**Background**

Our firm leases paint equipment to factories that coat small furniture and housings. We need a six-axis spray-painting robot arm with a two-station turntable. One worker loads a station while the arm paints at the other. Units change factories several times a year, work two shifts and are used roughly.

**Goals**

- Build 150 a year at a works cost of at most €18,000 each, without the control cabinet.
- Carry 6 kg at the tool flange, its centre up to 80 mm ahead and 60 mm beside.
- Reach at least 1.25 m from the arm's first axis to the wrist centre, at fixture height.
- Turn workpieces up to 600 mm across at 60 rpm or more; each station carries 150 N.
- Swap stations within 3.5 s, with at most 1 mm of play at a station.
- Keep all axis positions through six months without power.
- If a joint overruns at full speed, repair on site must need small parts only.

**Constraints**

- Feet within 750 × 950 mm, on M12 floor anchors; the unit moves as one piece and weighs at most 420 kg.
- Empty turntable within a 2.4 m circle; fixture faces 650 to 850 mm above the floor.
- Tool flange to ISO 9409-1-40-4-M6. Our fixtures take six M8 on Ø70.
- Supply: 220 V, 5 kVA, through size 16B connectors; air at 6 bar and paint in 8 mm hoses.
- Water-borne paint in an extracted booth. The arm is sealed to IP54.

The maker has machining, sheet-metal, welding, gear-cutting and paint shops. Its suppliers offer castings, forgings, extrusions, mouldings, printed parts and catalogue drives.

---

**What the numbers ask for**

A 600 mm workpiece must stay clear of the arm's foot and hoses, yet its far edge must be in reach. Spindles 974 mm from the centre put its edges at 674 and 1,274 mm. The hose loops reach about 500 mm.

The heaviest static case is the arm stretched level. With estimated link masses, the shoulder holds (19 × 0.26 + 15 × 0.67 + 8 × 1.08 + 4 × 1.3 + 6 × 1.48) × 9.81 ≈ 370 N m.

**One base for arm and turntable**

The arm could stand beside a smaller turntable. Two 600 mm workpieces sweep a radius of at least 600 mm, so the arm's axis would stand about 790 mm away. A common base would be near 1.2 m long, over the limit, and two bases need realigning after every move.

So the arm stands on a fixed column in the middle, and a beam swings round the column. The arm then keeps one distance to the inner station, and the worker stands at the opposite end.

The pedestal is welded from steel tube, its legs 44.45 mm square, with a 15.9 mm top plate. A cast pedestal would use up mass and need a large pattern. The column is Ø190.5 × 6.35 tube with two cable windows. Even the J1 bearing's full moment gives only 1,764 N m / 66,700 mm³ ≈ 26 MPa across the windows; tripled at their corners, it is a third of S235's yield.

**Turning the beam round a column**

A hollow reducer that lets the column through would be costly. A catalogue 750 W servo, a 50:1 planetary gearbox and a 22-tooth pinion on a 110-tooth ring gear do the same work: 250:1 in all. This choice serves the cost aim.

Taking all 64 kg of beam and both loads at spindle radius, the inertia is at most 90 kg m². The rated 300 N m reaches 70°/s in 0.37 s, so half a turn takes 180/70 + 0.37 ≈ 2.9 s. The motor gives 2.39 × 250 = 598 N m and the gearbox allows 110 × 5 = 550 N m. Tooth stress is about 1,820 N / (24 × 3 × 0.33) = 77 MPa, and double at peak torque. Both gears are 42CrMo4, which yields above 400 MPa even annealed.

Tooth play of 0.12 mm at 165 mm radius becomes 0.7 mm at a spindle. A jack screw shifts the gearbox to set it.

The beam is laser-cut 6061 plate, 240 × 15.9 mm, with a flat rib below. The rib passes 30 mm above the pedestal, which leaves room for a finger. A station's 150 N bends the beam by about 0.8 mm. Beam and hub disc are split, so each half comes off without lifting the arm.

A slip ring would allow endless turning, but half a turn back and forth is enough. Two conduit loops cost less and have no contacts to wear.

**Motors, reducers and what they must hold**

| Axis | Static need, N m | Rated, N m | Motor and ratio |
|---|---|---|---|
| J2 | 370 | 412 | 1.5 kW, 121 |
| J3 | 119 | 167 | 750 W, 105 |
| J4 | about 14 | 25 | 200 W, 66.7 |
| J5 | about 14 | 17 | 100 W, 80 |
| J6 | 6 × 9.81 × 0.06 = 3.5 | 7.8 | 100 W, 80 |

J1 has no gravity torque. Its 1.5 kW motor stands off the axis and drives a hollow cycloidal reducer, 110:1. The harness runs through a sleeve of 41 mm bore. A motor on the axis would force the harness outside, where users snag it.

J1 to J3 use cycloidal reducers for their strong main bearings. A forked shoulder would need a second bearing. The one-sided arm does not: J1's drive can put at most 1,200 N m sideways into J2, whose bearing takes 1,666 N m.

The wrist uses light strain wave units. Belts put the J4 and J5 motors beside their axes. This frees the J4 shaft for the wrist leads, and those of J6 go on through a hollow pin at J5.

Each spindle has a 200 W servo on a 40:1 gearbox: 3,000 / 40 = 75 rpm.

**Iron below the shoulder, aluminium beyond it**

J2 has 42 N m to spare, which about 7 kg more at the elbow would use up. Iron has 2.7 times the density of aluminium and would add more than that. Upper arm, elbow housing and fork are therefore A356. Base and turret do not load J2, so they are cast iron.

At 150 a year, die-casting tools would not pay back. Sand casting does, and it serves the cost aim. It asks for 1° of draft, 3 mm of machining stock and walls of about 5 to 11 mm. The J2 and J3 reducer registers are bored. Round wrist parts are turned and the wrist body is milled. Flat parts are laser-cut, and their threads are cut in jigs.

**Overruns and overspray**

J1 ends on a rubber-sleeved pin of soft C45, Ø18. Just under the sleeve, 15 mm of it stand free in a Ø28 well, so it has room to bend before the iron breaks. A tapped hole lets it be pulled and renewed. J2 meets two 330 J buffers; the moving arm carries an estimated 200 J. The beam holds at most ½ × 90 × 1.22² = 67 J against a 100 J buffer. Drives still pushing at peak add 1,029 × 0.03 / 0.121 ≈ 255 J at J2 and 600 × 0.02 / 0.19 ≈ 63 J at the beam: both buffers are then too small.

Covers close on NBR gaskets squeezed by a sixth. Reducers sit on liquid gasket, and J1's carries a lip seal. A collar and lip seal guard each spindle.

**Cables, hoses and stored positions**

Twelve leads and the air hose pass J1. Lined clips on both sides of it make the free length twist, not the plugs. Paint runs outside the arm in one hose, so it can be changed without opening the arm's covers. Lithium cells on two boards, one in the base and one in the pedestal, feed the encoders. Each board has places for two cells; with a diode and fuse to each cell, one can be changed while the other holds the positions. Cells, diodes and fuses are not in the model yet.

**Building and servicing it**

The pedestal is welded and painted, then takes bearing, gear, beam and spindles. The column is bolted down through the bearing. Base and turret are joined on the bench, where the harness can be clipped from below, and then go onto the column. Upper arm, elbow, forearm and finished wrist follow. Last come plugs, covers and hoses. Beam teeth and bearing are greased through the back panel.

**Check against the brief**

- Volume and cost: 150 a year suits these processes; cost not worked out, to be priced against €18,000 before release. Sand castings, laser-cut plate and the ring-gear drive serve it.
- Payload: met at standstill, by estimated masses. J2 is tightest, 370 of 412 N m, to be worked out again with the stops that J3 to J6 need. Full-speed cycles to be tested.
- Reach: met, 1,438 mm at shoulder height and about 1,377 mm at fixture height.
- Workpieces: 600 mm across and 75 rpm, met. Tilting load on the spindle bearings under 150 N to be tested.
- Swap: met by calculation, 2.9 s.
- Play: 0.7 mm from the teeth. That leaves 0.3 mm, about 5 arcminutes at the gearbox's output, which its order must specify; with the gearbox's own play, to be tested.
- Six months unpowered: about 7,400 hours estimated, to be tested.
- Overrun: missed for J3 to J6, which have soft limits and brakes but no hard stops. Before release these joints need hard stops with small parts that can be renewed on site. Their impact loads have to be worked out, and for J4 and J6, which turn through 360° and 720° in all, a stop that travels along; the stops' weight draws on J2's spare 42 N m. With the drive still pushing it is missed for J2 and the beam too: both need larger buffers, which are then to be tested, as is J1's bending pin.
- Feet: met, 638 × 840 mm, with holes for M12 anchors.
- Mass: about 355 kg by estimate, to be weighed.
- Moving as one piece: the lower rails leave 100 mm for a truck's forks; balance to be tested.
- Turntable: met, about 2.15 m circle. Fixture faces: met, 761 mm high.
- Tool flange, fixture holes, connectors and hoses: met, with four M6 on Ø40, six M8 on Ø70, size 16B and 8 mm.
- Power: the motors add up to 5.3 kW. They do not all work fully at once, but 5 kVA is to be tested on a paint cycle.
- IP54: to be tested. It covers the arm only; the turntable is open, with sealed motors and bearing.
- Water-borne paint: the unions are stainless; the gun's paint passages must be specified to suit. The buyer must say whether the booth is an explosion zone.
- Two shifts: the life of reducers, belts and moving cables has to be worked out from the paint cycle.

Two more weak spots stay open. The wrist can reach beam and turret, so keep-out zones must be set in the controller and proven. One conduit loop has only about 30 mm to spare and needs a closer clip or another route.

I do not accept that arm and beam can strike the worker. Before release, safety-rated axis limits must keep the arm out of the loading station, and booth wall or fence must close the other sides. A light curtain on the loading side must stop beam and spindle until the worker has stepped out and pressed a reset outside it; its distance has to be worked out from their stopping time. The model has none of these safeguards yet.

design.py (build123d, millimetres) builds the pieces and their assembly, and ends with product, the parts list, where each made piece names the folder of its shop programs. Part 1 of 6:

FILE: design.py
"""Six-axis spray-painting arm on a two-station turntable: nine servo axes."""

import math
from functools import cache
from typing import NamedTuple

from build123d import *


# Pose
BEAM_ANGLE = 4.7
ARM_RISE = 41  # upper arm above the horizontal, leaning back
FOREARM_DIP = 1
WRIST_TILT = 2  # tool axis off square to the forearm

# Links
SHOULDER_X, SHOULDER_HEIGHT = -150, 430
UPPER_ARM_L = 625
ELBOW_OFFSET = 155
FOREARM_L = 645
FLANGE_DROP = 112

# Zero marks, in line when the upper arm is upright, the forearm level and the tool down
NOTCH_W, NOTCH_IN, NOTCH_L = 4.762, 3, 8  # J1 to J3: a 3/16 setting pin lies in both notches
DOT_D, DOT_DEPTH = 3, 1  # J4 to J6 and spinners: a drilled dot on each side of the joint
J1_MARK, J2_MARK, J3_MARK = 200, 215, 135  # angles from +x
MARK_PAD_H, MARK_PAD_L, MARK_PAD_W = 4, 26, (36, 28)

# Stock and foundry
SHEET, STRIP, THIN_PLATE, FOOT_T, HALF_INCH, PLATE, SQUARE_BAR = 1.52, 3.04, 4.76, 7.94, 12.7, 15.88, 15.875
STOCK = 3  # machining stock on castings
DRAFT = math.tan(math.radians(1))
EDGE_BREAK, SHEET_BREAK = 0.5, 0.3  # chamfer on the cut edges that a hand meets
GASKET, GASKET_FREE, RING_CORD, RING_SEAT = 1, 1.2, 2, (2.7, 1.6)
FIT, TIGHT = 0.03, 0.02  # play of a spigot in its seat, off the spigot; interference of a press fit
MILLED = 0.1  # further play in a seat that sets no gear mesh and is too wide for the boring head
PITCH = {3: 0.5, 4: 0.7, 5: 0.8, 6: 1, 8: 1.25, 10: 1.5, 12: 1.75}
TAP_DRILL = {3: 2.5, 4: 3.3, 5: 4.2, 6: 5, 8: 6.8, 10: 8.5, 12: 10.2}
CLEAR = {3: 3.4, 4: 4.5, 5: 5.5, 6: 6.6, 8: 9, 10: 11, 12: 13.5}
CAP_HEAD = {3: (5.5, 2.5), 4: (7, 3), 5: (8.5, 4), 6: (10, 5), 8: (13, 6), 10: (16, 8), 12: (18, 10)}  # ISO 4762 head, key

# Pedestal
PED_X, PED_Y, PED_H = 570, 772, 530
LEG, RAIL_H, TUBE_WALL = 44.45, 31.75, 3.175
RAIL_Z = 100
CROSS_RAIL_X = 130
DECK_Z = PED_H - PLATE
SPAN_X, SPAN_Y = PED_X - 2 * LEG, PED_Y - 2 * LEG
PANEL_Z = RAIL_Z + RAIL_H
PANEL_H = DECK_Z - RAIL_H - PANEL_Z
DOOR_GAP, DOOR_RETURN, DOOR_STOP, DOOR_SWING = 3, 20, (18.4, 15), 199
LOCK_Y, LOCK_D, LOCK_FLATS, LOCK_L, LOCK_CAM = -290, 19, 16, 20, 45
HINGE_D, HINGE_L, HINGE_OUT = 12, 60, 7.5
FOOT, FOOT_SHIFT, FOOT_R, ANCHOR_SHIFT, ANCHOR_D = 84, 14, 14, 23, 14
SOCKET_X, SOCKET_Z = 150, 205
CABLE_SLOT, CABLE_SLOT_Z, CABLE_SLOT_R = (50, 110), 232, 16
ARM_CABLE_D, STRAP_Y, CABLE_BEND, CABLE_BEND_R = 24, (-200, -165), (461, 14, 753), 72
AIR_SUPPLY, PAINT_SUPPLY, VALVE_AT, VALVE_HOLES = (-150, 205), (190, 165), (40, 215), (22.75, 13)
PED_EARTH, PED_BOARD = (190, -300), (196, -150)
CABLE_BAR_Y, CABLE_BAR_CLIPS = 18, (25, -30)
UNION_THREAD, UNION_OUT, UNION_IN, UNION_GRIP, COLLET = 16, 20, 22, 17, (7.3, 5)
SOCKET_CUTOUT, SOCKET_SCREWS = (86, 35), (103, 32)  # size 16B industrial housing
GREASE_THREAD, GREASE_HEX, GREASE_IN, GREASE_GRIP, GREASE_LINE = 12, (15, 4), 24, 14, 4  # bulkhead fitting behind each nipple
BEAM_NIPPLES = ((-80, 400), (-130, 400))  # in the back panel, for the beam's teeth and for its bearing

# Beam bearing and drive
BEARING_ID, BEARING_OD, BEARING_H, BEARING_PCI, BEARING_PCO = 160, 295, 35, 184, 270
SEAT_H, SEAT_SUNK, SEAT_OD, POST_BORE = 4, 1, 215, 140
BEARING_Z = PED_H + SEAT_H
MODULE, GEAR_TEETH, PINION_TEETH, BACKLASH = 3, 110, 22, 0.06
GEAR_WEB, GEAR_H, GEAR_BORE = 7, 31.75, 236
PINION_Y = MODULE * (GEAR_TEETH + PINION_TEETH) / 2
PINION_Z, PINION_HUB_D, PINION_HUB_L, PINION_FACE, PINION_BORE, PINION_KEY = 532, 46, 14, 24, 22, 6
GEARBOX_PILOT, GEARBOX_PCD, GEARBOX_L = 80, 100, 125
GEARBOX_FLANGE, JACK_GAP, JACK_L = 92, 6, 30
STOP_R, STOP_BLOCK, STOP_OVERRUN, STOP_SINK = 190, (42, 44.45, 38.1), 2, 8.5
BUFFER_D, BUFFER_H, BUFFER_LEVEL = 40, 40, 23
SENSOR_D, SENSOR_L, SENSOR_PROUD = 12, 62, 5.5
NOZZLE, NOZZLE_GAP, NOZZLE_FEED, NOZZLE_OUTLETS, NOZZLE_SCREW_X = (56, 15.875, 38.1), 1.5, 22, (23, 32), (36, 49)
BEARING_GREASE_ANGLE = -15

# Column
COLUMN_D, COLUMN_WALL, COLUMN_FOOT_H = 190.5, 6.35, 38
COLUMN_Z = BEARING_Z + BEARING_H
ARM_Z, ARM_PLATE_T = 725, 15.5
COLUMN_L = ARM_Z - ARM_PLATE_T - COLUMN_Z - COLUMN_FOOT_H
WINDOW, WINDOW_Z = (100, 60), 44
ARM_PLATE, ARM_PLATE_R = 372, 52
GUIDE_X, GUIDE_W, GUIDE_DROP, GUIDE_STRIP = 135, 110, 78, 25
HANGER_L, HANGERS = 60, ((-152, -120, 90), (150, 155, 135))  # where each conduit is clipped under the arm plate, and the clip's heading

# Beam
BEAM_Z = COLUMN_Z + GEAR_WEB
BEAM_W, BEAM_END, BEAM_FLARE, BEAM_SEAM = 240, 1066, 160, 0.5
HUB_D, HUB_BORE = 490, 221
GUARD_H, GUARD_RING_H = 28, 12
RIB, RIB_FROM = (76.2, 15.875), 255  # 30 clear of the pedestal, room for a finger or the conduit
RIB_L = BEAM_END - RIB_FROM
CONDUIT_D, CLIP_X, CLIP_TAB = 24, (495, 740), 22

# Spinners
SPINNER_X = 974
BOX_L, BOX_H = 184, 132
COLLAR_D, COLLAR_H, COLLAR_BORE, COLLAR_LIP, COLLAR_PCD = 140, 36, 110, 3, 125
SPINDLE_D, SPINDLE_H, FIXTURE_PCD = 90, 17, 70
PLANET_BODY, PLANET_PCD, PLANET_FLANGE, PLANET_DEPTH, PLANET_OUT, PLANET_OUT_D, PLANET_OUT_PCD = 80, 96, 6, 48, 20, 50, 36
SEAL_H = 8

# Base
DRUM_D, BASE_H, BASE_WALL = 322, 150, 11
BASE_FOOT, BASE_FOOT_R, BASE_FOOT_T, BASE_PARTING = 380, 55, 17, 12
FOOT_BOLT, FOOT_DOWEL = (122, 162), 142
BASE_DECK, BASE_DECK_T = 125, 18
BOX_END, BOX_W, BOX_TOP, BOX_WINDOW, BOX_MID = 250, 198, 148, (160, 98), 80
ARM_SOCKET, AIR_INLET, GREASE_OUTLET = (14, 100), (-66, 92), (-66, 52)
EARTH_BOSS = (175, -50, 112)
STOP_PIN_R, STOP_BOSS_R, STOP_BOSS_Z = 183, 22, 100
STOP_PIN_D, STOP_PIN_IN, STOP_PIN_HEAD, J1_BUFFER = 18, 55, (28, 4), (40, 40)
STOP_WELL_D, STOP_WELL_DEPTH = 28, 15  # under the buffer the pin stands free, with room to bend
PAN_D, PAN_FLANGE, PAN_WALL, PAN_DEPTH, PAN_FLOOR, PAN_DRAIN = 216, 6, 4, 23, 10, (50, -55)
BOARD, BOARD_R, BOARD_HOLES, BOARD_LEAD = (112, 38, 1.6), 2, 104, (30, 0)
STANDOFF_L, CELLS_AT, CELL_PEGS = 10, ((-18, 9), (-18, -9)), (46.5, 12)  # two AA holders
HATCH_X, HATCH_Z, HATCH, HATCH_R, BATTERY_LID = 220, 14, (122, 42), 6.5, (152, 56)  # under the connector box
BASE_CLIP_AT = (144, 116, 72)  # angle, radius and height

# Turret
TURRET_Z = BASE_H + 2
SKIRT_H, TOWER_NEAR, TOWER_FAR, TOWER_WALL = 72, -100, 72, 9
SEAM_Z, NECK_X, NECK_TOP = 175, -46, 336
SHOULDER_Z = SHOULDER_HEIGHT - TURRET_Z
BARREL_R, BARREL_NEAR, BARREL_FAR = 103, -125, 75
BARREL_LOBE = (64, -104, 39)
BARREL_FOOT = SHOULDER_Z + BARREL_LOBE[1] - BARREL_LOBE[2] - 15  # its far rim is faced down to here
SHOULDER_COVER = (-172, -207, 33)  # knee, face, and how far the face lies in
SHOULDER_SEAT_Y, SHOULDER_MOTOR_Y = 50, 0
FLOOR_Z, FLOOR_UNDER, FLOOR_TOP, J1_MOTOR_X, J1_MOTOR_Z = 13, 24, 36, 81, 66
CHAMBER_D, CHAMBER_TOP, GEAR_POCKET_D, GEAR_POCKET_Z = 134, 37, 44, 19
J1_SLEEVE, J1_SLEEVE_COLLAR, J1_SEAL = (45, 41.275, 143), (52, 3), (45, 62)
J1_BEARING, J1_BOSS_D, J1_BOSS_Z, J1_WELL_Z = (55, 72, 9), 88, (51, 62), 54
POST_X, POST_W, POST_TOP, POST_OUT = -41, 38, 170, 22
BUFFER_POST, J2_BUFFER, J2_BUFFER_STUD = (-29, 114, 135), (60, 60), 10
J2_FRONT_STOP = (132, 150)  # lean at which the upper arm meets it, 10 short of the beam, and how far along the arm
FRONT_STOP_ROOT = (-80, 60, 10)
OUTLET, OUTLET_Y, OUTLET_BORE, OUTLET_BOSS = (34, 124), 80, 40, 62
POST_Y, AIR_OUTLET, POST_CLIP_Z = 145, (-82, 106), 116
BRACKET_X, BRACKET_FOOT, BRACKET_H, BRACKET_CLIP_Z, BRACKET_POINTS = (-36, 10), 40, 26, 18, ((-14, 31), (2, 31))
FEED_RIB_W, FEED_RIB_Z = 36, (16, 48)  # feeds the ring round the gear chamber from a riser on the skirt
SIDE_PAD, SIDE_BAR, GREASE_ANGLE, GREASE_Z = ((44, 136), (25, 18)), (44, 11, 3), -34, 53
GREASE_INLET, J2_DRAIN, J3_DRAIN = (-5, -56), 245, 270
LUG_OUT, LUG_W, LUG_ROOT, LUG_Z = 196, 20, 48, (4, 34)
HOOD_H, HOOD_KNEE, HOOD_TAIL, HOOD_BEVEL, COVER_WALL, COVER_FOOT, SCALLOP_R = 159, 8, 78, 26, 5, 12, 7.5

# Upper arm
ARM_IN, ARM_KNEE, ARM_OUT, ARM_BEVEL, ARM_RIDGE = 78, 136, 158, 15, 172
ARM_SEAT, ARM_WEB, ARM_WALL = 100, 18, 8
ARM_HUBS, ARM_WAIST = (102, 81), ((150, 70, 160), (518, 56, 120))
ARM_POCKETS, ARM_WINDOWS = (76, 57), ((150, 30), (502, 30))
ARM_BEAD_R, ARM_BEAD_SLOPE, ARM_BEAD_FOOT = 6, 22, 8  # round the upper window, from the ridge down into the wall
ARM_CLIP_AT, ARM_CLIP_TAB = 0.53, 24  # share of the conduit's first stretch

# Elbow
ELBOW_R, ELBOW_NEAR, ELBOW_WALL = 81, -95, 7
ELBOW_COVER = (-149, -167, 14)
ELBOW_SEAT_Y, ELBOW_MOTOR_Y = 55, 5
NECK_Y, NECK_REAR, NECK_FRONT = (-60, 48), 74, -120
VALVE_PAD = (80, (-60, 0), (14, 80))
CASE, CASE_R, CASE_REAR, CASE_TAPER = 130, 15, 65, (-108, -132)
NOSE_D, NOSE_X = 128, -150
EYE_PADS, EYE_PAD = (-94, 30), (26, 36, 19)
INLET, INLET_Y, INLET_PAD = (-22, 160), 96, (92, 84, 4)
ELBOW_CLIP_Y = 50
REAR_COVER, REAR_CAP_D, REAR_CAP_X = (83, 95, 10), 100, 112
J4_SEAT_X, J4_PLATE_X, J4_PLATE_T, J4_LUG_Y, J4_LUG_Z = -130, -66, FOOT_T, 45, (120, 152)
J4_TEETH, J4_BELT = (40, 30), 67
J4_SHAFT, J4_SHAFT_END, J4_SLEEVE, J4_SLEEVE_COLLAR = (28, 24), -68, (22, 19, 110), (28, 3)

# Forearm
HUB_FACE, TUBE_D, TUBE_BORE, TUBE_FLANGES, TUBE_FLANGE_T, TUBE_PCDS = -166, 92, 76.2, (124, 118), 11, (110, 105)
TUBE_REGISTERS = (84, 86)
FORK_L, FORK_R, FORK_W, FORK_GAP, FORK_THROAT, FORK_SHOULDER, FORK_NECK = 200, 52, 132, 80, 82, 152, 180
FORK_WAIST = 47
FORK_ROOM, FORK_WINDOW = (90, 46, 42), (91, 149, 23)
FORK_WELL_X, FORK_CLIP_AT = (44, 106), (80, 60, -15)  # room for the leads under the far side cover
J5_TEETH, J5_BELT = (24, 24), 100
J5_SEAT_Y, J5_PLATE_Y, J5_PLATE = -50, -53, (48, 68)
IDLE_BEARING, IDLE_START, IDLE_Y, IDLE_BORE, IDLE_PCD, IDLE_HEAD = (55, 72, 9), 34, 45, 36, 46, (60, 3)
IDLE_PIN, IDLE_FLOAT = 55.01, 0.5  # k5 in the bearing; the outer ring floats
IDLE_END = IDLE_Y + IDLE_BEARING[2]
SIDE_COVER_T, SIDE_COVER_H, SIDE_COVER_BUMP = 5, 19, 29

# Wrist and tool
WRIST_R, WRIST_W, WRIST_BLOCK, WRIST_TOP, WRIST_BOTTOM = 53, 76, 80, 60, -72
WRIST_CAP_T, CAP_RIM_T, CAP_BOSS_D = 9.53, 5, 68
WRIST_ROOM, WRIST_ROOM_R, WRIST_SEAT, WRIST_SPOT, WRIST_LEADS = 45, 10, 29, (37, 24), (31, 20, 6.5)
WRIST_WELL, WRIST_WELL_R, WRIST_WELL_Z, WRIST_TIE_AT = (68, 64), 22, 38, (28, 3)  # room for the plugs under the cap
ADAPTER_Z, ADAPTER_T = -54, 11
TOOL_D, TOOL_T, TOOL_PCD, TOOL_RECESS = 50, 13, 40, (25, 6)  # ISO 9409-1-40-4-M6
GUN_FLANGE, GUN_PLATE = (56, 20), (50, 12.7, 92)
GUN_AT, TIE_X, HOSE_D, ARM_CONDUIT_D = -66, (-228, -394), 8, 28
ARM_RUN, ARM_TIE_AT = ((-52, 200, 0), (235, 128, 0), (437, 125, 0), (656, 238, 0)), (0.22, 0.5, 0.45)  # the conduit beside the upper arm, and where each stretch is tied
ARM_HOSES = ((-4, -19), (-12, -15))  # paint and air, off the conduit's middle
HOSE_CLIP_TAB, PLATE_CLIP = 12, (-80, 165)

# Harness
J1_CLIP, J4_CLIP, J5_CLIP = (28, 24), (19, 18), (13, 13)  # the bundle that each clip grips, and its tab
TIE_MOUNT, WRIST_TIED = (9.5, 15, 7), ((0, 15, 3), (0, 9.5, 2.5))  # the J6 power and encoder leads over their mount
PLUG_L, PLUG_H, PLUG_W, FLYING_LEAD = 25, 8.3, (13, 10), 4  # power and encoder plugs of J5 and J6


class Servo(NamedTuple):
    """A bought AC servo: square frame, lengths of its three sections, spigot, screws, shaft and rotor."""

    frame: float
    stator: float
    brake: float
    encoder: float
    pilot: float
    pcd: float
    screw: int
    flange: float
    shaft: float
    out: float
    rotor: float
    plug: float

    @property
    def length(self):
        return self.stator + self.brake + self.encoder


class Cycloidal(NamedTuple):
    """A bought two-stage cycloidal reducer; heights count from the seat of its case flange."""

    od: float
    flange: float
    pcd: float
    screws: int
    screw: int
    body: float
    back: float
    face: float
    output: float
    out_pcd: float
    out_screw: int
    bore: float


class StrainWave(NamedTuple):
    """A bought strain wave unit with its own crossed roller bearing; heights count from the seat of its flange."""

    od: float
    flange: float
    pcd: float
    screws: int
    body: float
    back: float
    face: float
    output: float
    out_pcd: float
    out_screws: int
    out_screw: int
    shaft: float
    screw: int = 3


# Drives
SERVO_1500 = Servo(110, 118, 37, 30, 95, 130, 8, 13, 19, 35, 58, 20)
SERVO_750 = Servo(80, 92, 34, 24, 70, 90, 6, 8, 19, 35, 44, 16)
SERVO_200 = Servo(60, 58, 32, 20, 50, 70, 5, 7, 14, 30, 30, 12)
SERVO_SPIN = SERVO_200._replace(brake=0)
SERVO_100 = Servo(40, 56, 28, 18, 30, 46, 4, 5, 8, 25, 22, 9)
# The reducers' bolt circles are evenly spaced
RV_J1 = Cycloidal(222, 20, 204, 12, 8, 182, 28, 40, 172, 153, 10, 57)
RV_J2 = Cycloidal(190, 25, 175, 16, 8, 160, 24, 50, 140, 106, 12, 34)
RV_J3 = Cycloidal(145, 20, 133, 16, 6, 124, 20, 45, 105, 74, 10, 34)
WAVE_J4 = StrainWave(115, 9, 102, 12, 90, 27.5, 21, 76, 57, 12, 4, 35, 4)
WAVE_J4_BORE, WAVE_J4_END, WAVE_J4_END_D, WAVE_J4_END_PCD = 29, 33.5, 42, 35.5
WAVE_J5 = StrainWave(78, -6, 70, 8, 61, 7, 21, 46, 30, 8, 3, 8)
WAVE_J6 = StrainWave(68, 7, 61, 6, 54, 0, 34, 44, 18, 6, 3, 29)
BELT_PITCH, BELT_W, BELT_SLOT, PULLEY_HUB, PULLEY_L = 3, 9, 4, 7.5, 20


def belt_centres(teeth, belt):
    """Distance between two pulleys that a belt of so many teeth fits."""
    free, step = BELT_PITCH * (belt - sum(teeth) / 2), BELT_PITCH * (teeth[0] - teeth[1]) / (2 * math.pi)
    return (free + math.sqrt(free**2 - 8 * step**2)) / 4


J4_MOTOR_DROP, J5_MOTOR_X = belt_centres(J4_TEETH, J4_BELT), belt_centres(J5_TEETH, J5_BELT)

# Frames of the links, and turns that point z along another axis
UP, DOWN = (Align.CENTER, Align.CENTER, Align.MIN), (Align.CENTER, Align.CENTER, Align.MAX)
TO_X, FROM_X, TO_Y, FROM_Y, FLIP = Rot(0, 90, 0), Rot(0, -90, 0), Rot(-90, 0, 0), Rot(90, 0, 0), Rot(180, 0, 0)
FLOOR = Location()
BEAM = Rot(0, 0, BEAM_ANGLE) * Pos(0, 0, BEAM_Z)
HALVES = [BEAM * Rot(0, 0, turn) for turn in (180, 0)]
SPINNERS = [half * Pos(SPINNER_X, 0, PLATE) for half in HALVES]
BASE = Pos(0, 0, ARM_Z)
TURRET = BASE * Pos(0, 0, TURRET_Z)
SHOULDER = Pos(SHOULDER_X, 0, SHOULDER_Z)  # in the turret
ARM = TURRET * SHOULDER * Rot(0, -ARM_RISE, 0)
ELBOW = ARM * Pos(UPPER_ARM_L, 0, 0) * Rot(0, ARM_RISE - FOREARM_DIP, 0)
FORK = ELBOW * Pos(-FOREARM_L, 0, ELBOW_OFFSET)
WRIST = FORK * Rot(0, -WRIST_TILT, 0)
TOOL = WRIST * Pos(0, 0, -FLANGE_DROP) * FLIP

# Seats of the units, each in the frame of the piece that carries it
BEAM_GEARBOX = Pos(0, PINION_Y, DECK_Z)
BEAM_MOTOR = BEAM_GEARBOX * Pos(0, 0, -GEARBOX_L) * Rot(0, 0, -90)
SPIN_GEARBOX = Pos(0, 0, BOX_H)
SPIN_MOTOR = SPIN_GEARBOX * Pos(0, 0, -PLANET_DEPTH) * Rot(0, 0, 180)
J1_REDUCER = Pos(0, 0, BASE_DECK)
J1_MOTOR = Pos(J1_MOTOR_X, 0, J1_MOTOR_Z) * FLIP * Rot(0, 0, 90)
J2_REDUCER = Pos(SHOULDER_X, SHOULDER_SEAT_Y, SHOULDER_Z) * TO_Y
J2_MOTOR = Pos(SHOULDER_X, SHOULDER_MOTOR_Y, SHOULDER_Z) * TO_Y * Rot(0, 0, 90)
J3_REDUCER = Pos(0, ELBOW_SEAT_Y, 0) * TO_Y
J3_MOTOR = Pos(0, ELBOW_MOTOR_Y, 0) * TO_Y * Rot(0, 0, 180)
J4_REDUCER = Pos(J4_SEAT_X, 0, ELBOW_OFFSET) * FROM_X
J4_MOTOR = Pos(J4_PLATE_X + J4_PLATE_T, 0, ELBOW_OFFSET - J4_MOTOR_DROP) * FROM_X * Rot(0, 0, -90)
J4_HUB = J4_REDUCER * Pos(0, 0, WAVE_J4.face)
J4_DRIVE = J4_REDUCER * Pos(0, 0, -WAVE_J4_END) * FLIP
TUBE = Pos(HUB_FACE, 0, ELBOW_OFFSET) * FROM_X
TUBE_L = FOREARM_L - FORK_L + HUB_FACE
J5_REDUCER = Pos(0, J5_SEAT_Y, 0) * TO_Y
J5_MOTOR = Pos(J5_MOTOR_X, J5_PLATE_Y, 0) * FROM_Y
J6_MOTOR = Pos(0, 0, ADAPTER_Z) * FLIP * Rot(0, 0, 180)
J6_REDUCER = J6_MOTOR * Pos(0, 0, ADAPTER_T)
CONNECTOR_PLATE = Pos(BOX_END + GASKET, 0, 0) * Plane.YZ.location
FRONT_PANEL = Pos(0, -PED_Y / 2 + TUBE_WALL + SHEET, 0) * FROM_Y


class Holes(NamedTuple):
    """Like holes. Each place lies in the face that the hole starts from, z out of it."""

    places: list
    d: float
    depth: float
    kind: str = "plain"
    through: bool = False
    sink: float = 0
    sink_depth: float = 0
    fine: float = 0

    @property
    def pitch(self):
        return self.fine or PITCH[self.d]

    @property
    def tap_drill(self):
        return self.d - self.fine if self.fine else TAP_DRILL[self.d]

    @property
    def ream_drill(self):
        return round(self.d - (0.2 if self.d <= 13 else 0.5), 1)


def ring(pcd, count, start=0):
    return [(pcd / 2 * math.cos(a), pcd / 2 * math.sin(a)) for a in (math.radians(start + 360 * k / count) for k in range(count))]


def corners(x, y, at=(0, 0)):
    return [(at[0] + sx * x, at[1] + sy * y) for sx, sy in ((1, 1), (-1, 1), (-1, -1), (1, -1))]


def on(face, points):
    return [face * Pos(x, y) for x, y in points]


def tapped(face, points, size, depth, through=False, **more):
    return Holes(on(face, points), size, depth, "tapped", through, **more)


def passing(face, points, size, depth, sink=0, sink_depth=0):
    return Holes(on(face, points), CLEAR[size], depth, "plain", True, sink, sink_depth)


def level(z):
    return Pos(0, 0, z)


def motor_ring(servo):
    return ring(servo.pcd, 4, 45)


def cut_holes(*patterns):
    """Cuts hole patterns into the part that is being built."""
    for p in patterns:
        with Locations(*p.places):
            Cylinder(p.d / 2, p.depth, align=DOWN, mode=Mode.SUBTRACT)
            if p.kind == "tapped" and not p.through:
                Cylinder(p.tap_drill / 2, p.depth + 2 * p.pitch, align=DOWN, mode=Mode.SUBTRACT)
            if p.kind == "reamed":
                Cylinder(p.ream_drill / 2, p.depth + 0.6, align=DOWN, mode=Mode.SUBTRACT)
            if p.kind == "countersunk":
                Cone(0.01, p.sink / 2, p.sink / 2, align=DOWN, mode=Mode.SUBTRACT)
            elif p.sink:
                Cylinder(p.sink / 2, p.sink_depth, align=UP, mode=Mode.SUBTRACT)


def rod(d, z0, z1, at=FLOOR, mode=Mode.ADD):
    """A cylinder between two heights of a frame."""
    with Locations(at * level(min(z0, z1))):
        Cylinder(d / 2, abs(z1 - z0), align=UP, mode=mode)


def bore(d, z0, z1, at=FLOOR):
    rod(d, z0, z1, at, Mode.SUBTRACT)


def block(xs, ys, zs, mode=Mode.ADD):
    with Locations((sum(xs) / 2, sum(ys) / 2, sum(zs) / 2)):
        Box(*(abs(b - a) for a, b in (xs, ys, zs)), mode=mode)


def face_off(at):
    """Takes away all that stands above a frame."""
    with Locations(at):
        Box(1500, 1500, 200, align=UP, mode=Mode.SUBTRACT)


def lead_in(d, at, size=0.5):
    """Chamfers the mouth of a bore."""
    with Locations(at):
        Cone(d / 2 - size, d / 2 + size, 2 * size, align=DOWN, mode=Mode.SUBTRACT)


def break_rim(d, at, size=EDGE_BREAK):
    """Chamfers the outer edge of a round face."""
    add(turned([(d / 2 - 2 * size, size), (d / 2 + size, -2 * size), (d / 2 + size, size)], at), mode=Mode.SUBTRACT)


def break_edge(a, b, normal, size=EDGE_BREAK):
    """Chamfers the straight edge from a to b of a face that looks along normal."""
    run = Vector(b) - Vector(a)
    with Locations(Plane(a, x_dir=normal, z_dir=run).location * Rot(0, 0, 45)):
        Box(size * math.sqrt(2), size * math.sqrt(2), run.length, align=UP, mode=Mode.SUBTRACT)


def ring_seat(servo, at):
    """Recess for the O-ring round a motor's spigot."""
    bore(servo.pilot + 2 * RING_SEAT[0], 0, RING_SEAT[1], at)


def turned(profile, at=FLOOR):
    """The body of revolution of (r, z) corners; a third number rounds that corner."""
    with BuildPart() as body:
        with BuildSketch(Plane.XZ) as section:
            Polygon(*(p[:2] for p in profile), align=None)
            for r, z, radius in (p for p in profile if len(p) > 2):
                fillet(section.vertices().sort_by_distance((r, z))[0], radius)
        revolve(axis=Axis.Z)
    return body.part.moved(at)


def flange_rim(d, z0, z1):
    """The (r, z) corners of a turned rim with both edges broken."""
    return [(d / 2 - EDGE_BREAK, z0), (d / 2, z0 + EDGE_BREAK), (d / 2, z1 - EDGE_BREAK), (d / 2 - EDGE_BREAK, z1)]


def wrapped(circles, inset=0.0):
    """The outline that runs anticlockwise round circles (x, y, r); a negative r is a hollow."""
    wheels = [(Vector(x, y), r - inset) for x, y, r in circles]
    if len(wheels) == 1:
        return Face(Wire.make_circle(wheels[0][1], Plane(wheels[0][0])))
    runs = []
    for (a, ra), (b, rb) in zip(wheels, wheels[1:] + wheels[:1]):
        way, lean = (b - a).normalized(), (ra - rb) / (b - a).length
        out = way * lean + Vector(way.Y, -way.X) * math.sqrt(1 - lean**2)
        runs.append((a + out * ra, b + out * rb))
    return Face(Wire([edge for (p, q), (after, _) in zip(runs, runs[1:] + runs[:1]) for edge in (Edge.make_line(p, q), Edge.make_tangent_arc(q, q - p, after))]))


def rounded(xs, ys, r):
    """Corner circles of a rounded rectangle."""
    return [(xs[1] - r, ys[1] - r, r), (xs[0] + r, ys[1] - r, r), (xs[0] + r, ys[0] + r, r), (xs[1] - r, ys[0] + r, r)]


def both(size):
    return -size / 2, size / 2


def plane_at(axis, place):
    return {"x": Plane.YZ.offset(place), "y": Plane.XZ.offset(-place), "z": Plane.XY.offset(place)}[axis]


def stacked(circles, axis, *levels):
    """A loft through one outline at (place along the axis, inset)."""
    return Solid.make_loft([(plane_at(axis, place) * wrapped(circles, inset)).outer_wire() for place, inset in levels], ruled=True)


def drafted(low, high, parting=0, bevel=0):
    """Levels for a body that narrows both ways from its parting."""
    side = lambda end, way: [(end - way * bevel, abs(end - parting) * DRAFT)] * bool(bevel) + [(end, abs(end - parting) * DRAFT + bevel)]
    return [*side(low, -1)[::-1], (parting, 0), *side(high, 1)]


def straight(low, high, inset=0):
    return (low, inset), (high, inset)


def rim_at(angle, r, y):
    """A place on a barrel round y: x points out of the barrel, z along +y."""
    return Rot(0, -angle, 0) * Pos(r, y, 0) * TO_Y


def mark_pad(angle, r, width, *levels):
    """The raised pad for a zero notch on a barrel round y."""
    return stacked(rounded((r - 10, r + MARK_PAD_H), both(width), 4), "y", *levels).rotate(Axis.Y, -angle)


def notch_line(place):
    """The ends of a zero notch's middle line, on its floor; it starts outside the rim."""
    return [place * Pos(x, 0, -NOTCH_L) for x in (NOTCH_W, NOTCH_W / 2 - NOTCH_IN)]


def cut_notches(*places):
    for place in places:
        add(stacked([(*tuple(end.position)[:2], NOTCH_W / 2) for end in notch_line(FLOOR)], "z", *straight(-NOTCH_L, 0)).moved(place), mode=Mode.SUBTRACT)


def dots(*places):
    return Holes(list(places), DOT_D, DOT_DEPTH)


def along_run(a, b, share):
    """A place on a straight stretch, x along it."""
    return Plane(Vector(a) * (1 - share) + Vector(b) * share, x_dir=Vector(b) - Vector(a), z_dir=(0, 0, 1)).location


def clip_rise(d):
    """Height of a P-clip's middle over the face that it is screwed to."""
    return d / 2 + 1.3


def flat_piece(outline, thickness, *patterns, edge=0):
    """A plate of that outline with its holes; edge is the chamfer round both faces."""
    with BuildPart() as plate:
        extrude(outline, amount=thickness, dir=(0, 0, 1))
        if edge:
            chamfer([e for face in plate.faces().filter_by(Plane.XY) for e in face.outer_wire().edges()], edge)
        cut_holes(*patterns)
    return plate.part


# Pedestal
def make_tube(width, height, length, wall=TUBE_WALL):
    with BuildPart() as tube:
        with BuildSketch():
            RectangleRounded(width, height, wall)
            Rectangle(width - 2 * wall, height - 2 * wall, mode=Mode.SUBTRACT)
        extrude(amount=length)
    return tube.part


def make_leg():
    return make_tube(LEG, LEG, DECK_Z - FOOT_T)


def make_long_rail():
    return make_tube(LEG, RAIL_H, SPAN_Y)


def make_short_rail():
    return make_tube(RAIL_H, LEG, SPAN_X)


CABLE_BAR_L = 2 * CROSS_RAIL_X - LEG
BAR_CLIPS = [Pos(x, side * SQUARE_BAR / 2, 0) * turn * Rot(0, 0, 90 * side) for x, side, turn in zip(CABLE_BAR_CLIPS, (1, -1), (TO_Y, FROM_Y))]
BAR_TAPS = Holes([clip * Pos(0, -CLIP_TAB) for clip in BAR_CLIPS], 5, SQUARE_BAR, "tapped", True)
JACK_TAP = tapped(Pos(0, SQUARE_BAR / 2, 0) * TO_Y, [(0, 0)], 6, SQUARE_BAR, True)


def square_bar(length, holes):
    with BuildPart() as bar:
        Box(length, SQUARE_BAR, SQUARE_BAR)
        cut_holes(holes)
    return bar.part


def make_cable_bar():
    return square_bar(CABLE_BAR_L, BAR_TAPS)  # the spinners' conduits are clipped to it under the column


def make_jack_block():
    return square_bar(JACK_L, JACK_TAP)  # its screw sets the pinion's mesh and bears the teeth's thrust


def foot_outline():
    with BuildSketch() as outline:
        RectangleRounded(FOOT, FOOT, FOOT_R)
        with Locations((ANCHOR_SHIFT, ANCHOR_SHIFT)):  # for an M12 floor anchor
            Circle(ANCHOR_D / 2, mode=Mode.SUBTRACT)
    return outline.face()


def make_foot_plate():
    return flat_piece(foot_outline(), FOOT_T)


STOP_POINTS = corners(12, 13)
STOP_GAP = STOP_BLOCK[1] + BUFFER_H
STOP_PLACES = [Rot(0, 0, 180 - STOP_OVERRUN) * Pos(STOP_R, -STOP_GAP), Rot(0, 0, STOP_OVERRUN) * Pos(STOP_R, STOP_GAP) * Rot(0, 0, 180)]
GEARBOX_POINTS = [(x, y + PINION_Y) for x, y in ring(GEARBOX_PCD, 4, 45)]
TOP_BEARING = passing(level(PLATE), ring(BEARING_PCI, 12), 10, PLATE)
TOP_GEARBOX = tapped(level(PLATE), GEARBOX_POINTS, 6, PLATE, True)
TOP_EARTH = tapped(Pos(*PED_EARTH) * FLIP, [(0, 0)], 5, 10)
TOP_BOARD = tapped(Pos(*PED_BOARD) * FLIP, [(0, y) for y in both(BOARD_HOLES)], 3, 6)
TOP_STOPS = Holes([place for stop in STOP_PLACES for place in on(level(PLATE) * stop, STOP_POINTS)], 8, PLATE, "tapped", True)
TOP_SENSOR = passing(level(PLATE), [(-STOP_R, 0)], SENSOR_D, PLATE)
NOZZLE_SEAT = Pos(MODULE * (PINION_TEETH / 2 + 1) + NOZZLE_GAP, PINION_Y, PLATE)
TOP_NOZZLE = tapped(NOZZLE_SEAT, [(x, 0) for x in NOZZLE_SCREW_X], 5, PLATE, True)
TOP_GREASE = passing(NOZZLE_SEAT, [(NOZZLE_FEED, 0)], 12, PLATE)


def top_plate_outline():
    with BuildSketch() as outline:
        RectangleRounded(PED_X, PED_Y, TUBE_WALL)
        Circle(POST_BORE / 2, mode=Mode.SUBTRACT)
        with Locations((0, PINION_Y)):
            Circle(GEARBOX_PILOT / 2 + 0.5, mode=Mode.SUBTRACT)
    return outline.face()


def make_top_plate():
    with BuildPart() as plate:
        add(flat_piece(top_plate_outline(), PLATE, TOP_BEARING, TOP_GEARBOX, TOP_STOPS, TOP_SENSOR, TOP_EARTH, TOP_BOARD, TOP_NOZZLE, TOP_GREASE, edge=EDGE_BREAK))
        bore(SEAT_OD + MILLED, PLATE - SEAT_SUNK, PLATE)  # flat bed for the bearing seat
    return plate.part


def half_ring(height, wall, free_edge):
    with BuildPart() as strip:
        rod(HUB_D, -height, 0)
        bore(HUB_D - 2 * wall, -height, 0)
        break_rim(HUB_D, free_edge)
        lead_in(HUB_D - 2 * wall, free_edge, EDGE_BREAK)
        block((-HUB_D, BEAM_SEAM), both(2 * HUB_D), (-height, 0), Mode.SUBTRACT)
    return strip.part


def make_guard_ring():
    return half_ring(GUARD_RING_H, STRIP, FLOOR)  # narrows the gap under the hub to 6, too little for a finger


SOCKET_POINTS = corners(SOCKET_SCREWS[1] / 2, SOCKET_SCREWS[0] / 2, (SOCKET_X, SOCKET_Z))
VALVE_POINTS = [(VALVE_AT[0] + VALVE_HOLES[1], VALVE_AT[1] + y) for y in both(2 * VALVE_HOLES[0])]
DOOR_W, DOOR_H = SPAN_Y - 2 * DOOR_GAP, PANEL_H - 2 * DOOR_GAP
DOOR_FLAT = DOOR_H - 24


def panel_outline(width):
    return wrapped(rounded(both(width), (PANEL_Z, PANEL_Z + PANEL_H), 1))


def socket_panel_outline():
    with BuildSketch() as outline:
        add(panel_outline(SPAN_X))
        with Locations((0, CABLE_SLOT_Z)):
            RectangleRounded(*CABLE_SLOT, CABLE_SLOT_R, mode=Mode.SUBTRACT)
        with Locations((SOCKET_X, SOCKET_Z)):
            RectangleRounded(*SOCKET_CUTOUT[::-1], 2, mode=Mode.SUBTRACT)
        with Locations(*SOCKET_POINTS):
            Circle(CLEAR[4] / 2, mode=Mode.SUBTRACT)
    return outline.face()


def make_socket_panel():
    return flat_piece(socket_panel_outline(), SHEET)


def back_panel_outline():
    with BuildSketch() as outline:
        add(panel_outline(SPAN_X))
        with Locations(AIR_SUPPLY, PAINT_SUPPLY):
            Circle(UNION_THREAD / 2 + 0.25, mode=Mode.SUBTRACT)
        with Locations(*BEAM_NIPPLES):
            Circle(GREASE_THREAD / 2 + 0.25, mode=Mode.SUBTRACT)
        with Locations(*VALVE_POINTS):
            Circle(CLEAR[4] / 2, mode=Mode.SUBTRACT)
    return outline.face()


def make_back_panel():
    return flat_piece(back_panel_outline(), SHEET)


def make_side_panel():
    return flat_piece(panel_outline(SPAN_Y), SHEET)


def lock_hole(play):
    with BuildSketch() as hole:
        Circle((LOCK_D + play) / 2)
        Rectangle(2 * LOCK_D, LOCK_FLATS + play, mode=Mode.INTERSECT)
    return hole.face()


def make_door():
    with BuildPart() as door:
        for wall, mode in ((0, Mode.ADD), (SHEET, Mode.SUBTRACT)):  # folded back at top and bottom
            add(stacked(rounded(both(DOOR_H - 2 * wall), (-2 * DOOR_RETURN, SHEET - wall), 2 * SHEET - wall), "x", *straight(*both(DOOR_W))), mode=mode)
        face_off(level(SHEET - DOOR_RETURN) * FLIP)
        extrude(lock_hole(0.4).moved(Pos(LOCK_Y, 0)), amount=SHEET, dir=(0, 0, 1), mode=Mode.SUBTRACT)
        for z, length in ((SHEET, DOOR_H), (0, DOOR_FLAT)):  # the upright edges are broken outside, and inside between the folds
            for x in both(DOOR_W):
                break_edge(*((x, y, z) for y in both(length)), (0, 0, 1), SHEET_BREAK)
    return door.part


def door_stop_outline():
    return wrapped(rounded((-DOOR_STOP[0], 0), (0, DOOR_STOP[1]), 1))


def make_door_stop():
    return flat_piece(door_stop_outline(), FOOT_T)  # the door shuts on its front, and the lock's cam goes behind it


# Beam bearing and drive
SPIGOT = BEARING_ID / 2 - FIT / 2
SEAT_PROFILE = [(POST_BORE / 2, -SEAT_SUNK), (SEAT_OD / 2 - 0.3, -SEAT_SUNK), (SEAT_OD / 2, 0.3 - SEAT_SUNK), (SEAT_OD / 2, SEAT_H), (SPIGOT, SEAT_H), (SPIGOT, SEAT_H + 5), (SPIGOT - 1, SEAT_H + 6), (POST_BORE / 2, SEAT_H + 6)]
SEAT_HOLES = passing(level(SEAT_H), ring(BEARING_PCI, 12), 10, SEAT_H + SEAT_SUNK)
HUB_POINTS = ring(BEARING_PCO, 12, 15)
GEAR_HOLES = passing(level(GEAR_WEB), HUB_POINTS, 10, GEAR_WEB)
PINION_PROFILE = [(PINION_BORE / 2, 0.5), (PINION_BORE / 2 + 0.5, 0), (PINION_HUB_D / 2, 0), (PINION_HUB_D / 2, PINION_HUB_L), (MODULE * (PINION_TEETH / 2 + 1), PINION_HUB_L), (MODULE * (PINION_TEETH / 2 + 1), PINION_HUB_L + PINION_FACE), (PINION_BORE / 2, PINION_HUB_L + PINION_FACE)]
PINION_KEYWAY = PINION_BORE / 2 + 2.8
PINION_SET = tapped(Pos(PINION_HUB_D / 2, 0, PINION_HUB_L / 2) * TO_X, [(0, 0)], 6, 12, True)
STOP_SCREWS = passing(level(STOP_BLOCK[2] - STOP_SINK), STOP_POINTS, 8, STOP_BLOCK[2] - STOP_SINK, 14, STOP_SINK)
STOP_BUFFER = tapped(Pos(0, STOP_BLOCK[1] / 2, BUFFER_LEVEL) * TO_Y, [(0, 0)], 8, 16)
NOZZLE_PORT = tapped(FLIP, [(NOZZLE_FEED, 0)], 6, 8)
NOZZLE_WAYS = Holes(NOZZLE_PORT.places, TAP_DRILL[6], NOZZLE_OUTLETS[1] + 2), Holes([level(z) * FROM_X for z in NOZZLE_OUTLETS], 3, NOZZLE_FEED)
NOZZLE_SCREWS = passing(level(NOZZLE[2]), [(x, 0) for x in NOZZLE_SCREW_X], 5, NOZZLE[2])


def make_bearing_seat():
    with BuildPart() as seat:
        add(turned(SEAT_PROFILE))
        cut_holes(SEAT_HOLES)
    return seat.part


def gear_outline(teeth):
    """Involute teeth of 20 degrees, one of them on +x."""
    pitch = MODULE * teeth / 2
    base, root, tip = pitch * math.cos(math.radians(20)), pitch - 1.25 * MODULE, pitch + MODULE
    involute = lambda r: math.tan(math.acos(min(base / r, 1))) - math.acos(min(base / r, 1))
    half = lambda r: (math.pi * MODULE / 2 - BACKLASH) / (2 * pitch) + involute(pitch) - involute(r)
    flank, edges = (max(base, root + 0.8), pitch, tip), []
    for k in range(teeth):
        at = lambda r, side, tooth=k: Vector(r, 0).rotate(Axis.Z, math.degrees(side * half(r) + 2 * math.pi * tooth / teeth))
        edges += [Edge.make_line(at(root, -1), at(flank[0], -1)), Edge.make_three_point_arc(*(at(r, -1) for r in flank)), Edge.make_line(at(tip, -1), at(tip, 1))]
        edges += [Edge.make_three_point_arc(*(at(r, 1) for r in flank[::-1])), Edge.make_line(at(flank[0], 1), at(root, 1)), Edge.make_line(at(root, 1), at(root, -1, k + 1))]
    return Face(Wire(edges))


def make_ring_gear():
    with BuildPart() as gear:
        extrude(gear_outline(GEAR_TEETH).moved(level(GEAR_WEB - GEAR_H)), amount=GEAR_H, dir=(0, 0, 1))
        bore(BEARING_OD + 0.05, -GEAR_H, 0)
        bore(GEAR_BORE, 0, GEAR_WEB)
        lead_in(BEARING_OD + 0.05, level(GEAR_WEB - GEAR_H) * FLIP)
        cut_holes(GEAR_HOLES)
    return gear.part


def make_pinion():
    with BuildPart() as pinion:
        add(turned(PINION_PROFILE))
        extrude(gear_outline(PINION_TEETH), amount=PINION_HUB_L + PINION_FACE, dir=(0, 0, 1), mode=Mode.INTERSECT)
        block((0, PINION_KEYWAY), both(PINION_KEY), (0, PINION_HUB_L + PINION_FACE), Mode.SUBTRACT)  # DIN 6885 keyway
        cut_holes(PINION_SET)
    return pinion.part


def make_grease_nozzle():
    with BuildPart() as nozzle:  # lays grease on the turning pinion, which carries it to the ring gear
        block((0, NOZZLE[0]), both(NOZZLE[1]), (0, NOZZLE[2]))
        cut_holes(*NOZZLE_WAYS, NOZZLE_PORT, NOZZLE_SCREWS)
    return nozzle.part


def make_stop_block():
    with BuildPart() as stop:
        Box(*STOP_BLOCK, align=UP)
        cut_holes(STOP_SCREWS, STOP_BUFFER)
    return stop.part


# Column
FOOT_PROFILE = [(POST_BORE / 2, -6), (SPIGOT - 1, -6), (SPIGOT, -5), (SPIGOT, 0), (SEAT_OD / 2, 0), (SEAT_OD / 2, COLUMN_FOOT_H), (POST_BORE / 2 + 3, COLUMN_FOOT_H), (POST_BORE / 2, COLUMN_FOOT_H - 3)]
FOOT_TAPS = tapped(FLIP, ring(BEARING_PCI, 12), 10, 18)
ARM_PLATE_RIM = rounded(both(ARM_PLATE), both(ARM_PLATE), ARM_PLATE_R)
FOOT_POINTS = corners(*FOOT_BOLT) + corners(*FOOT_BOLT[::-1])
DOWEL_POINTS = [(-FOOT_DOWEL, -FOOT_DOWEL), (FOOT_DOWEL, FOOT_DOWEL)]
ARM_PLATE_TAPS = tapped(level(ARM_PLATE_T), FOOT_POINTS, 12, ARM_PLATE_T, True)
ARM_PLATE_DOWELS = Holes(on(level(ARM_PLATE_T), DOWEL_POINTS), 10 - 1.5 * TIGHT, 10, "reamed")
ARM_PLATE_CLIP = Pos(*PLATE_CLIP) * FLIP * Rot(0, 0, -90)
ARM_PLATE_CLIP_TAP = tapped(ARM_PLATE_CLIP, [(0, -HOSE_CLIP_TAB)], 5, 10)
WINDOW_RIM = rounded(both(WINDOW[0]), (WINDOW_Z - WINDOW[1] / 2, WINDOW_Z + WINDOW[1] / 2), 24)
HANGER_TAP = tapped(level(SQUARE_BAR / 2), [(HANGER_L / 2 - CLIP_TAB, 0)], 5, SQUARE_BAR, True)


def make_column_foot():
    with BuildPart() as foot:
        add(turned(FOOT_PROFILE))
        cut_holes(FOOT_TAPS)
    return foot.part


def make_column():
    with BuildPart() as column:
        rod(COLUMN_D, 0, COLUMN_L)
        bore(COLUMN_D - 2 * COLUMN_WALL, 0, COLUMN_L)
        add(stacked(WINDOW_RIM, "x", *straight(-COLUMN_D, COLUMN_D)), mode=Mode.SUBTRACT)
    return column.part


def make_arm_plate():
    return flat_piece(wrapped(ARM_PLATE_RIM), ARM_PLATE_T, ARM_PLATE_TAPS, ARM_PLATE_DOWELS, ARM_PLATE_CLIP_TAP)


def make_conduit_hanger():
    return square_bar(HANGER_L, HANGER_TAP)  # holds a conduit still in its window, so that only the free loop beyond it flexes


def make_cable_guide():
    with BuildPart() as guide:
        with BuildSketch(Plane.XZ) as section:
            for wall, mode in ((0, Mode.ADD), (STRIP, Mode.SUBTRACT)):
                add(wrapped(rounded(both(GUIDE_W - 2 * wall), (wall, 2 * GUIDE_DROP), 2 * STRIP - wall)), mode=mode)
            Rectangle(GUIDE_W, 2 * GUIDE_DROP, mode=Mode.INTERSECT)
        extrude(amount=GUIDE_STRIP / 2, both=True)
    return guide.part


# Beam
CHEEK_Y = (BEAM_W - HALF_INCH) / 2
BOX_POINTS = corners(BOX_L / 2 - 28, CHEEK_Y)
HALF_HUB_POINTS = sorted((p for p in HUB_POINTS if p[0] > 0), key=lambda p: p[1])
BEAM_HUB_HOLES = passing(level(PLATE), HALF_HUB_POINTS, 10, PLATE)
BEAM_BOX_HOLES = passing(Pos(SPINNER_X, 0, PLATE), BOX_POINTS, 6, PLATE)
BEAM_LUG_TAPS = tapped(Pos(STOP_R, 0, PLATE), STOP_POINTS, 8, PLATE, True)
BEAM_CLIP_TAPS = tapped(level(PLATE), [(x, -CLIP_TAB) for x in CLIP_X], 5, 11)
HUB_DISC_HOLES = passing(level(PLATE - 10.5), HALF_HUB_POINTS, 10, PLATE - 10.5, 17.5, 10.5)

def beam_outline():
    with BuildSketch() as outline:
        Circle(HUB_D / 2)
        Rectangle(2 * BEAM_END, BEAM_W)
        fillet([v for v in outline.vertices() if 0 < v.X < HUB_D and abs(abs(v.Y) - BEAM_W / 2) < 0.01], BEAM_FLARE)
        Circle(HUB_BORE / 2, mode=Mode.SUBTRACT)
        with Locations((BEAM_SEAM, 0)):
            Rectangle(2 * BEAM_END, 2 * HUB_D, align=(Align.MIN, Align.CENTER), mode=Mode.INTERSECT)
    return outline.face()


def make_beam_half():
    return flat_piece(beam_outline(), PLATE, BEAM_HUB_HOLES, BEAM_BOX_HOLES, BEAM_LUG_TAPS, BEAM_CLIP_TAPS, edge=EDGE_BREAK)


def make_beam_rib():
    with BuildPart() as rib:
        Box(*RIB[::-1], RIB_L, align=UP)
        chamfer(rib.edges().filter_by(Plane.XY), EDGE_BREAK)
    return rib.part


def make_gear_guard():
    return half_ring(GUARD_H, THIN_PLATE, level(-GUARD_H) * FLIP)


def hub_disc_outline():
    with BuildSketch() as outline:  # one half; the seam runs through disc, beam and guard
        Circle(HUB_D / 2)
        Circle(HUB_BORE / 2, mode=Mode.SUBTRACT)
        with Locations((BEAM_SEAM, 0)):
            Rectangle(HUB_D, 2 * HUB_D, align=(Align.MIN, Align.CENTER), mode=Mode.INTERSECT)
    return outline.face()


def make_hub_disc():
    return flat_piece(hub_disc_outline(), PLATE, HUB_DISC_HOLES, edge=EDGE_BREAK)


# Spinners
CHEEK_H, END_SCREW_Z = BOX_H - HALF_INCH, (16, 98)
END_POINTS = [(y, z) for y in both(2 * CHEEK_Y) for z in END_SCREW_Z]
CHEEK_EDGES = [(Pos(0, 0, HALF_INCH / 2) * FROM_Y, 6, 17), (Pos(0, CHEEK_H, HALF_INCH / 2) * TO_Y, 5, 10)]
CHEEK_TAPS = [tapped(edge, [(x, 0) for x in both(BOX_L - 56)], size, depth) for edge, size, depth in CHEEK_EDGES]
CHEEK_TAPS += [tapped(Pos(x, 0, HALF_INCH / 2) * turn, [(0, z) for z in END_SCREW_Z], 4, 10) for x, turn in zip(both(BOX_L), (FROM_X, TO_X))]
LID_SCREWS = Holes(on(level(HALF_INCH), BOX_POINTS), CLEAR[5], HALF_INCH, "countersunk", True, 11.3)
LID_GEARBOX = tapped(level(HALF_INCH), ring(PLANET_PCD, 6, 30), 5, HALF_INCH, True)
LID_COLLAR = passing(level(HALF_INCH), ring(COLLAR_PCD, 4, 45), 5, HALF_INCH)
COLLAR_TAPS = tapped(FLIP, ring(COLLAR_PCD, 4, 45), 5, 10)
COLLAR_PROFILE = [(COLLAR_BORE / 2, 1), (COLLAR_BORE / 2 + 0.6, 0), (COLLAR_D / 2, 0), (COLLAR_D / 2, COLLAR_H - 1), (COLLAR_D / 2 - 1, COLLAR_H), (SPINDLE_D / 2 + 1, COLLAR_H), (SPINDLE_D / 2 + 1, COLLAR_H - COLLAR_LIP), (COLLAR_BORE / 2, COLLAR_H - COLLAR_LIP)]
SPINDLE_PROFILE = [(10, 0), (PLANET_OUT_D / 2, 0), (PLANET_OUT_D / 2, -2.5), (PLANET_OUT_D / 2 + 0.5, -3), (SPINDLE_D / 2, -3), (SPINDLE_D / 2, SPINDLE_H - 1.5), (SPINDLE_D / 2 - 1, SPINDLE_H), (10, SPINDLE_H)]
SPINDLE_SCREWS = passing(level(SPINDLE_H - 6), ring(PLANET_OUT_PCD, 6, 30), 5, SPINDLE_H - 6, 10, 6)
SPINDLE_TAPS = tapped(level(SPINDLE_H), ring(FIXTURE_PCD, 6), 8, 13)  # for the workpiece fixture
SPINDLE_DOT = dots(Pos(0, SPINDLE_D / 2 - 4, SPINDLE_H))
COLLAR_DOT = dots(Pos(0, SPINDLE_D / 2 + 14, COLLAR_H))


def cheek_outline():
    return wrapped(rounded(both(BOX_L), (0, CHEEK_H), 0.5))


def make_box_cheek():
    return flat_piece(cheek_outline(), HALF_INCH, *CHEEK_TAPS)


def box_lid_outline():
    with BuildSketch() as outline:
        RectangleRounded(BOX_L, BEAM_W, 0.5)
        Circle(PLANET_BODY / 2 + 0.4, mode=Mode.SUBTRACT)
    return outline.face()


def make_box_lid():
    return flat_piece(box_lid_outline(), HALF_INCH, LID_SCREWS, LID_GEARBOX, LID_COLLAR)


def box_end_outline(notch):
    with BuildSketch() as outline:
        add(wrapped(rounded(both(BEAM_W), (0 if notch else -PLATE, BOX_H), 1)))  # the outer one covers the beam's end too
        with Locations(*END_POINTS):
            Circle(CLEAR[4] / 2, mode=Mode.SUBTRACT)
        if notch:
            SlotOverall(2 * CONDUIT_D + 12, CONDUIT_D + 6, rotation=90, mode=Mode.SUBTRACT)
    return outline.face()


def make_box_inner_end():
    return flat_piece(box_end_outline(True), SHEET, edge=SHEET_BREAK)


def make_box_outer_end():
    return flat_piece(box_end_outline(False), SHEET, edge=SHEET_BREAK)


def make_spinner_collar():
    with BuildPart() as collar:
        add(turned(COLLAR_PROFILE))
        cut_holes(COLLAR_TAPS, COLLAR_DOT)
    return collar.part


def make_spinner_flange():
    with BuildPart() as flange:
        add(turned(SPINDLE_PROFILE))
        cut_holes(SPINDLE_SCREWS, SPINDLE_TAPS, SPINDLE_DOT)
    return flange.part


# Base
PLATE_POINTS = corners(BOX_WINDOW[0] / 2 + 8, BOX_WINDOW[1] / 2 + 8, (0, BOX_MID))
BASE_BOLTS = passing(level(BASE_FOOT_T - 2), FOOT_POINTS, 12, BASE_FOOT_T - 2, 22, 3)
BASE_DOWEL = Holes([Pos(*DOWEL_POINTS[0]) * FLIP], 10, 11, "reamed")
BASE_DOWEL_SLOT = [(FOOT_DOWEL + shift, FOOT_DOWEL + shift, 5.02) for shift in (-1, 1)]  # the second dowel only clocks the base
BASE_EARTH = tapped(Pos(*EARTH_BOSS) * TO_X, [(0, 0)], 5, 10, sink=20, sink_depth=4)
BASE_REDUCER = tapped(J1_REDUCER, ring(RV_J1.pcd, RV_J1.screws, 15), RV_J1.screw, BASE_DECK_T, True)
STOP_SEAT = Pos(-STOP_PIN_R, 0, BASE_H)
BASE_STOP = Holes([STOP_SEAT * level(-STOP_WELL_DEPTH)], STOP_PIN_D, STOP_PIN_IN - STOP_WELL_DEPTH, "reamed", sink=STOP_WELL_D, sink_depth=STOP_WELL_DEPTH)
BASE_MARK = Rot(0, 0, J1_MARK) * Pos(DRUM_D / 2, 0, BASE_H)
PAN, PAN_POINTS = level(BASE_DECK - BASE_DECK_T), ring(RV_J1.pcd, 6)
BASE_PAN = tapped(PAN * FLIP, PAN_POINTS, 5, 12)
BASE_PLATE = tapped(Pos(-GASKET, 0, 0) * CONNECTOR_PLATE, PLATE_POINTS, 5, 12)
HATCH_WALL = BOX_MID - BOX_WINDOW[1] / 2 - HATCH_Z
HATCH_SEAT = Pos(HATCH_X, 0, HATCH_Z) * FLIP * Rot(0, 0, -90)
HATCH_RIM, HATCH_POINTS = rounded(*map(both, HATCH), HATCH_R), corners(BATTERY_LID[0] / 2 - 7, BATTERY_LID[1] / 2 - 10)
HATCH_FACE = rounded(both(BATTERY_LID[0] + 4), (-BATTERY_LID[1] / 2 - 1, BATTERY_LID[1] / 2 + 16), HATCH_R)
BASE_HATCH = tapped(HATCH_SEAT, HATCH_POINTS, 5, 12)
BASE_CLIP = Rot(0, 0, BASE_CLIP_AT[0]) * Pos(BASE_CLIP_AT[1], 0, BASE_CLIP_AT[2]) * FLIP * Rot(0, 0, 90)
BASE_CLIP_TAP = tapped(BASE_CLIP, [(0, -J1_CLIP[1])], 5, 12)


@cache
def base_casting():
    r, top = DRUM_D / 2, BASE_H + STOCK
    with BuildPart() as casting:
        add(stacked(rounded(both(BASE_FOOT), both(BASE_FOOT), BASE_FOOT_R), "z", (-STOCK, 0.3), (BASE_PARTING, 0), (BASE_FOOT_T - 1.5, 1), (BASE_FOOT_T, 4)))
        add(turned([(0, 1), (r + 12, 1), (r + 12, BASE_FOOT_T - 0.5), (r + (top - BASE_FOOT_T) * DRAFT, BASE_FOOT_T - 0.5, 8), (r, top), (0, top)], Rot(0, 0, 180)))
        add(stacked(rounded((100, BOX_END + 5), both(BOX_W), 9), "z", (BASE_PARTING, 0), (BOX_TOP - 4, 2.3), (BOX_TOP - 1, 3.5), (BOX_TOP, 6.5)))  # connector box
        add(stacked([(-r - 15, 0, 13.5), (-r + 10, 0, 16)], "z", (BASE_PARTING + 1, 0), (STOP_BOSS_Z + 5, 1.7)))  # rib under the stop
        add(stacked([(-STOP_PIN_R, 0, STOP_BOSS_R), (-r + 20, 0, 40)], "z", (STOP_BOSS_Z - 36, 19), (STOP_BOSS_Z, 0), (top - 0.5, 1)))  # boss for its pin
    return casting.part


@cache
def base_room():
    r, deck, under = DRUM_D / 2 - BASE_WALL, BASE_DECK + STOCK, BASE_DECK - BASE_DECK_T
    hole, inner = RV_J1.body / 2 - STOCK, rounded(both(BOX_WINDOW[0]), (BOX_MID - BOX_WINDOW[1] / 2, BOX_MID + BOX_WINDOW[1] / 2), 10)
    with BuildPart() as room:
        add(turned([(0, -35), (r - 1, -35), (r + 2, -STOCK), (r, under - STOCK, 8), (hole, under - STOCK), (hole, deck), (r, deck, 6), (r, BASE_H + STOCK), (r - 3, BASE_H + 30), (0, BASE_H + 30)], Rot(0, 0, 180)))
        add(stacked(inner, "x", *straight(r + 22, BOX_END + 10)))
        add(stacked(rounded(both(BOX_WINDOW[0] - 10), (BASE_FOOT_T + 16, under - 10), 10), "x", *straight(100, r + 30)))
        bore(14, -6, 2, BASE_EARTH.places[0])  # boss for the earth screw
        add(stacked([(0, -J1_CLIP[1], 8), (0, -J1_CLIP[1] - 16, 10)], "z", *straight(BASE_CLIP_AT[2] - under, 0)).moved(BASE_CLIP), mode=Mode.SUBTRACT)  # boss for the harness clip
    return room.part
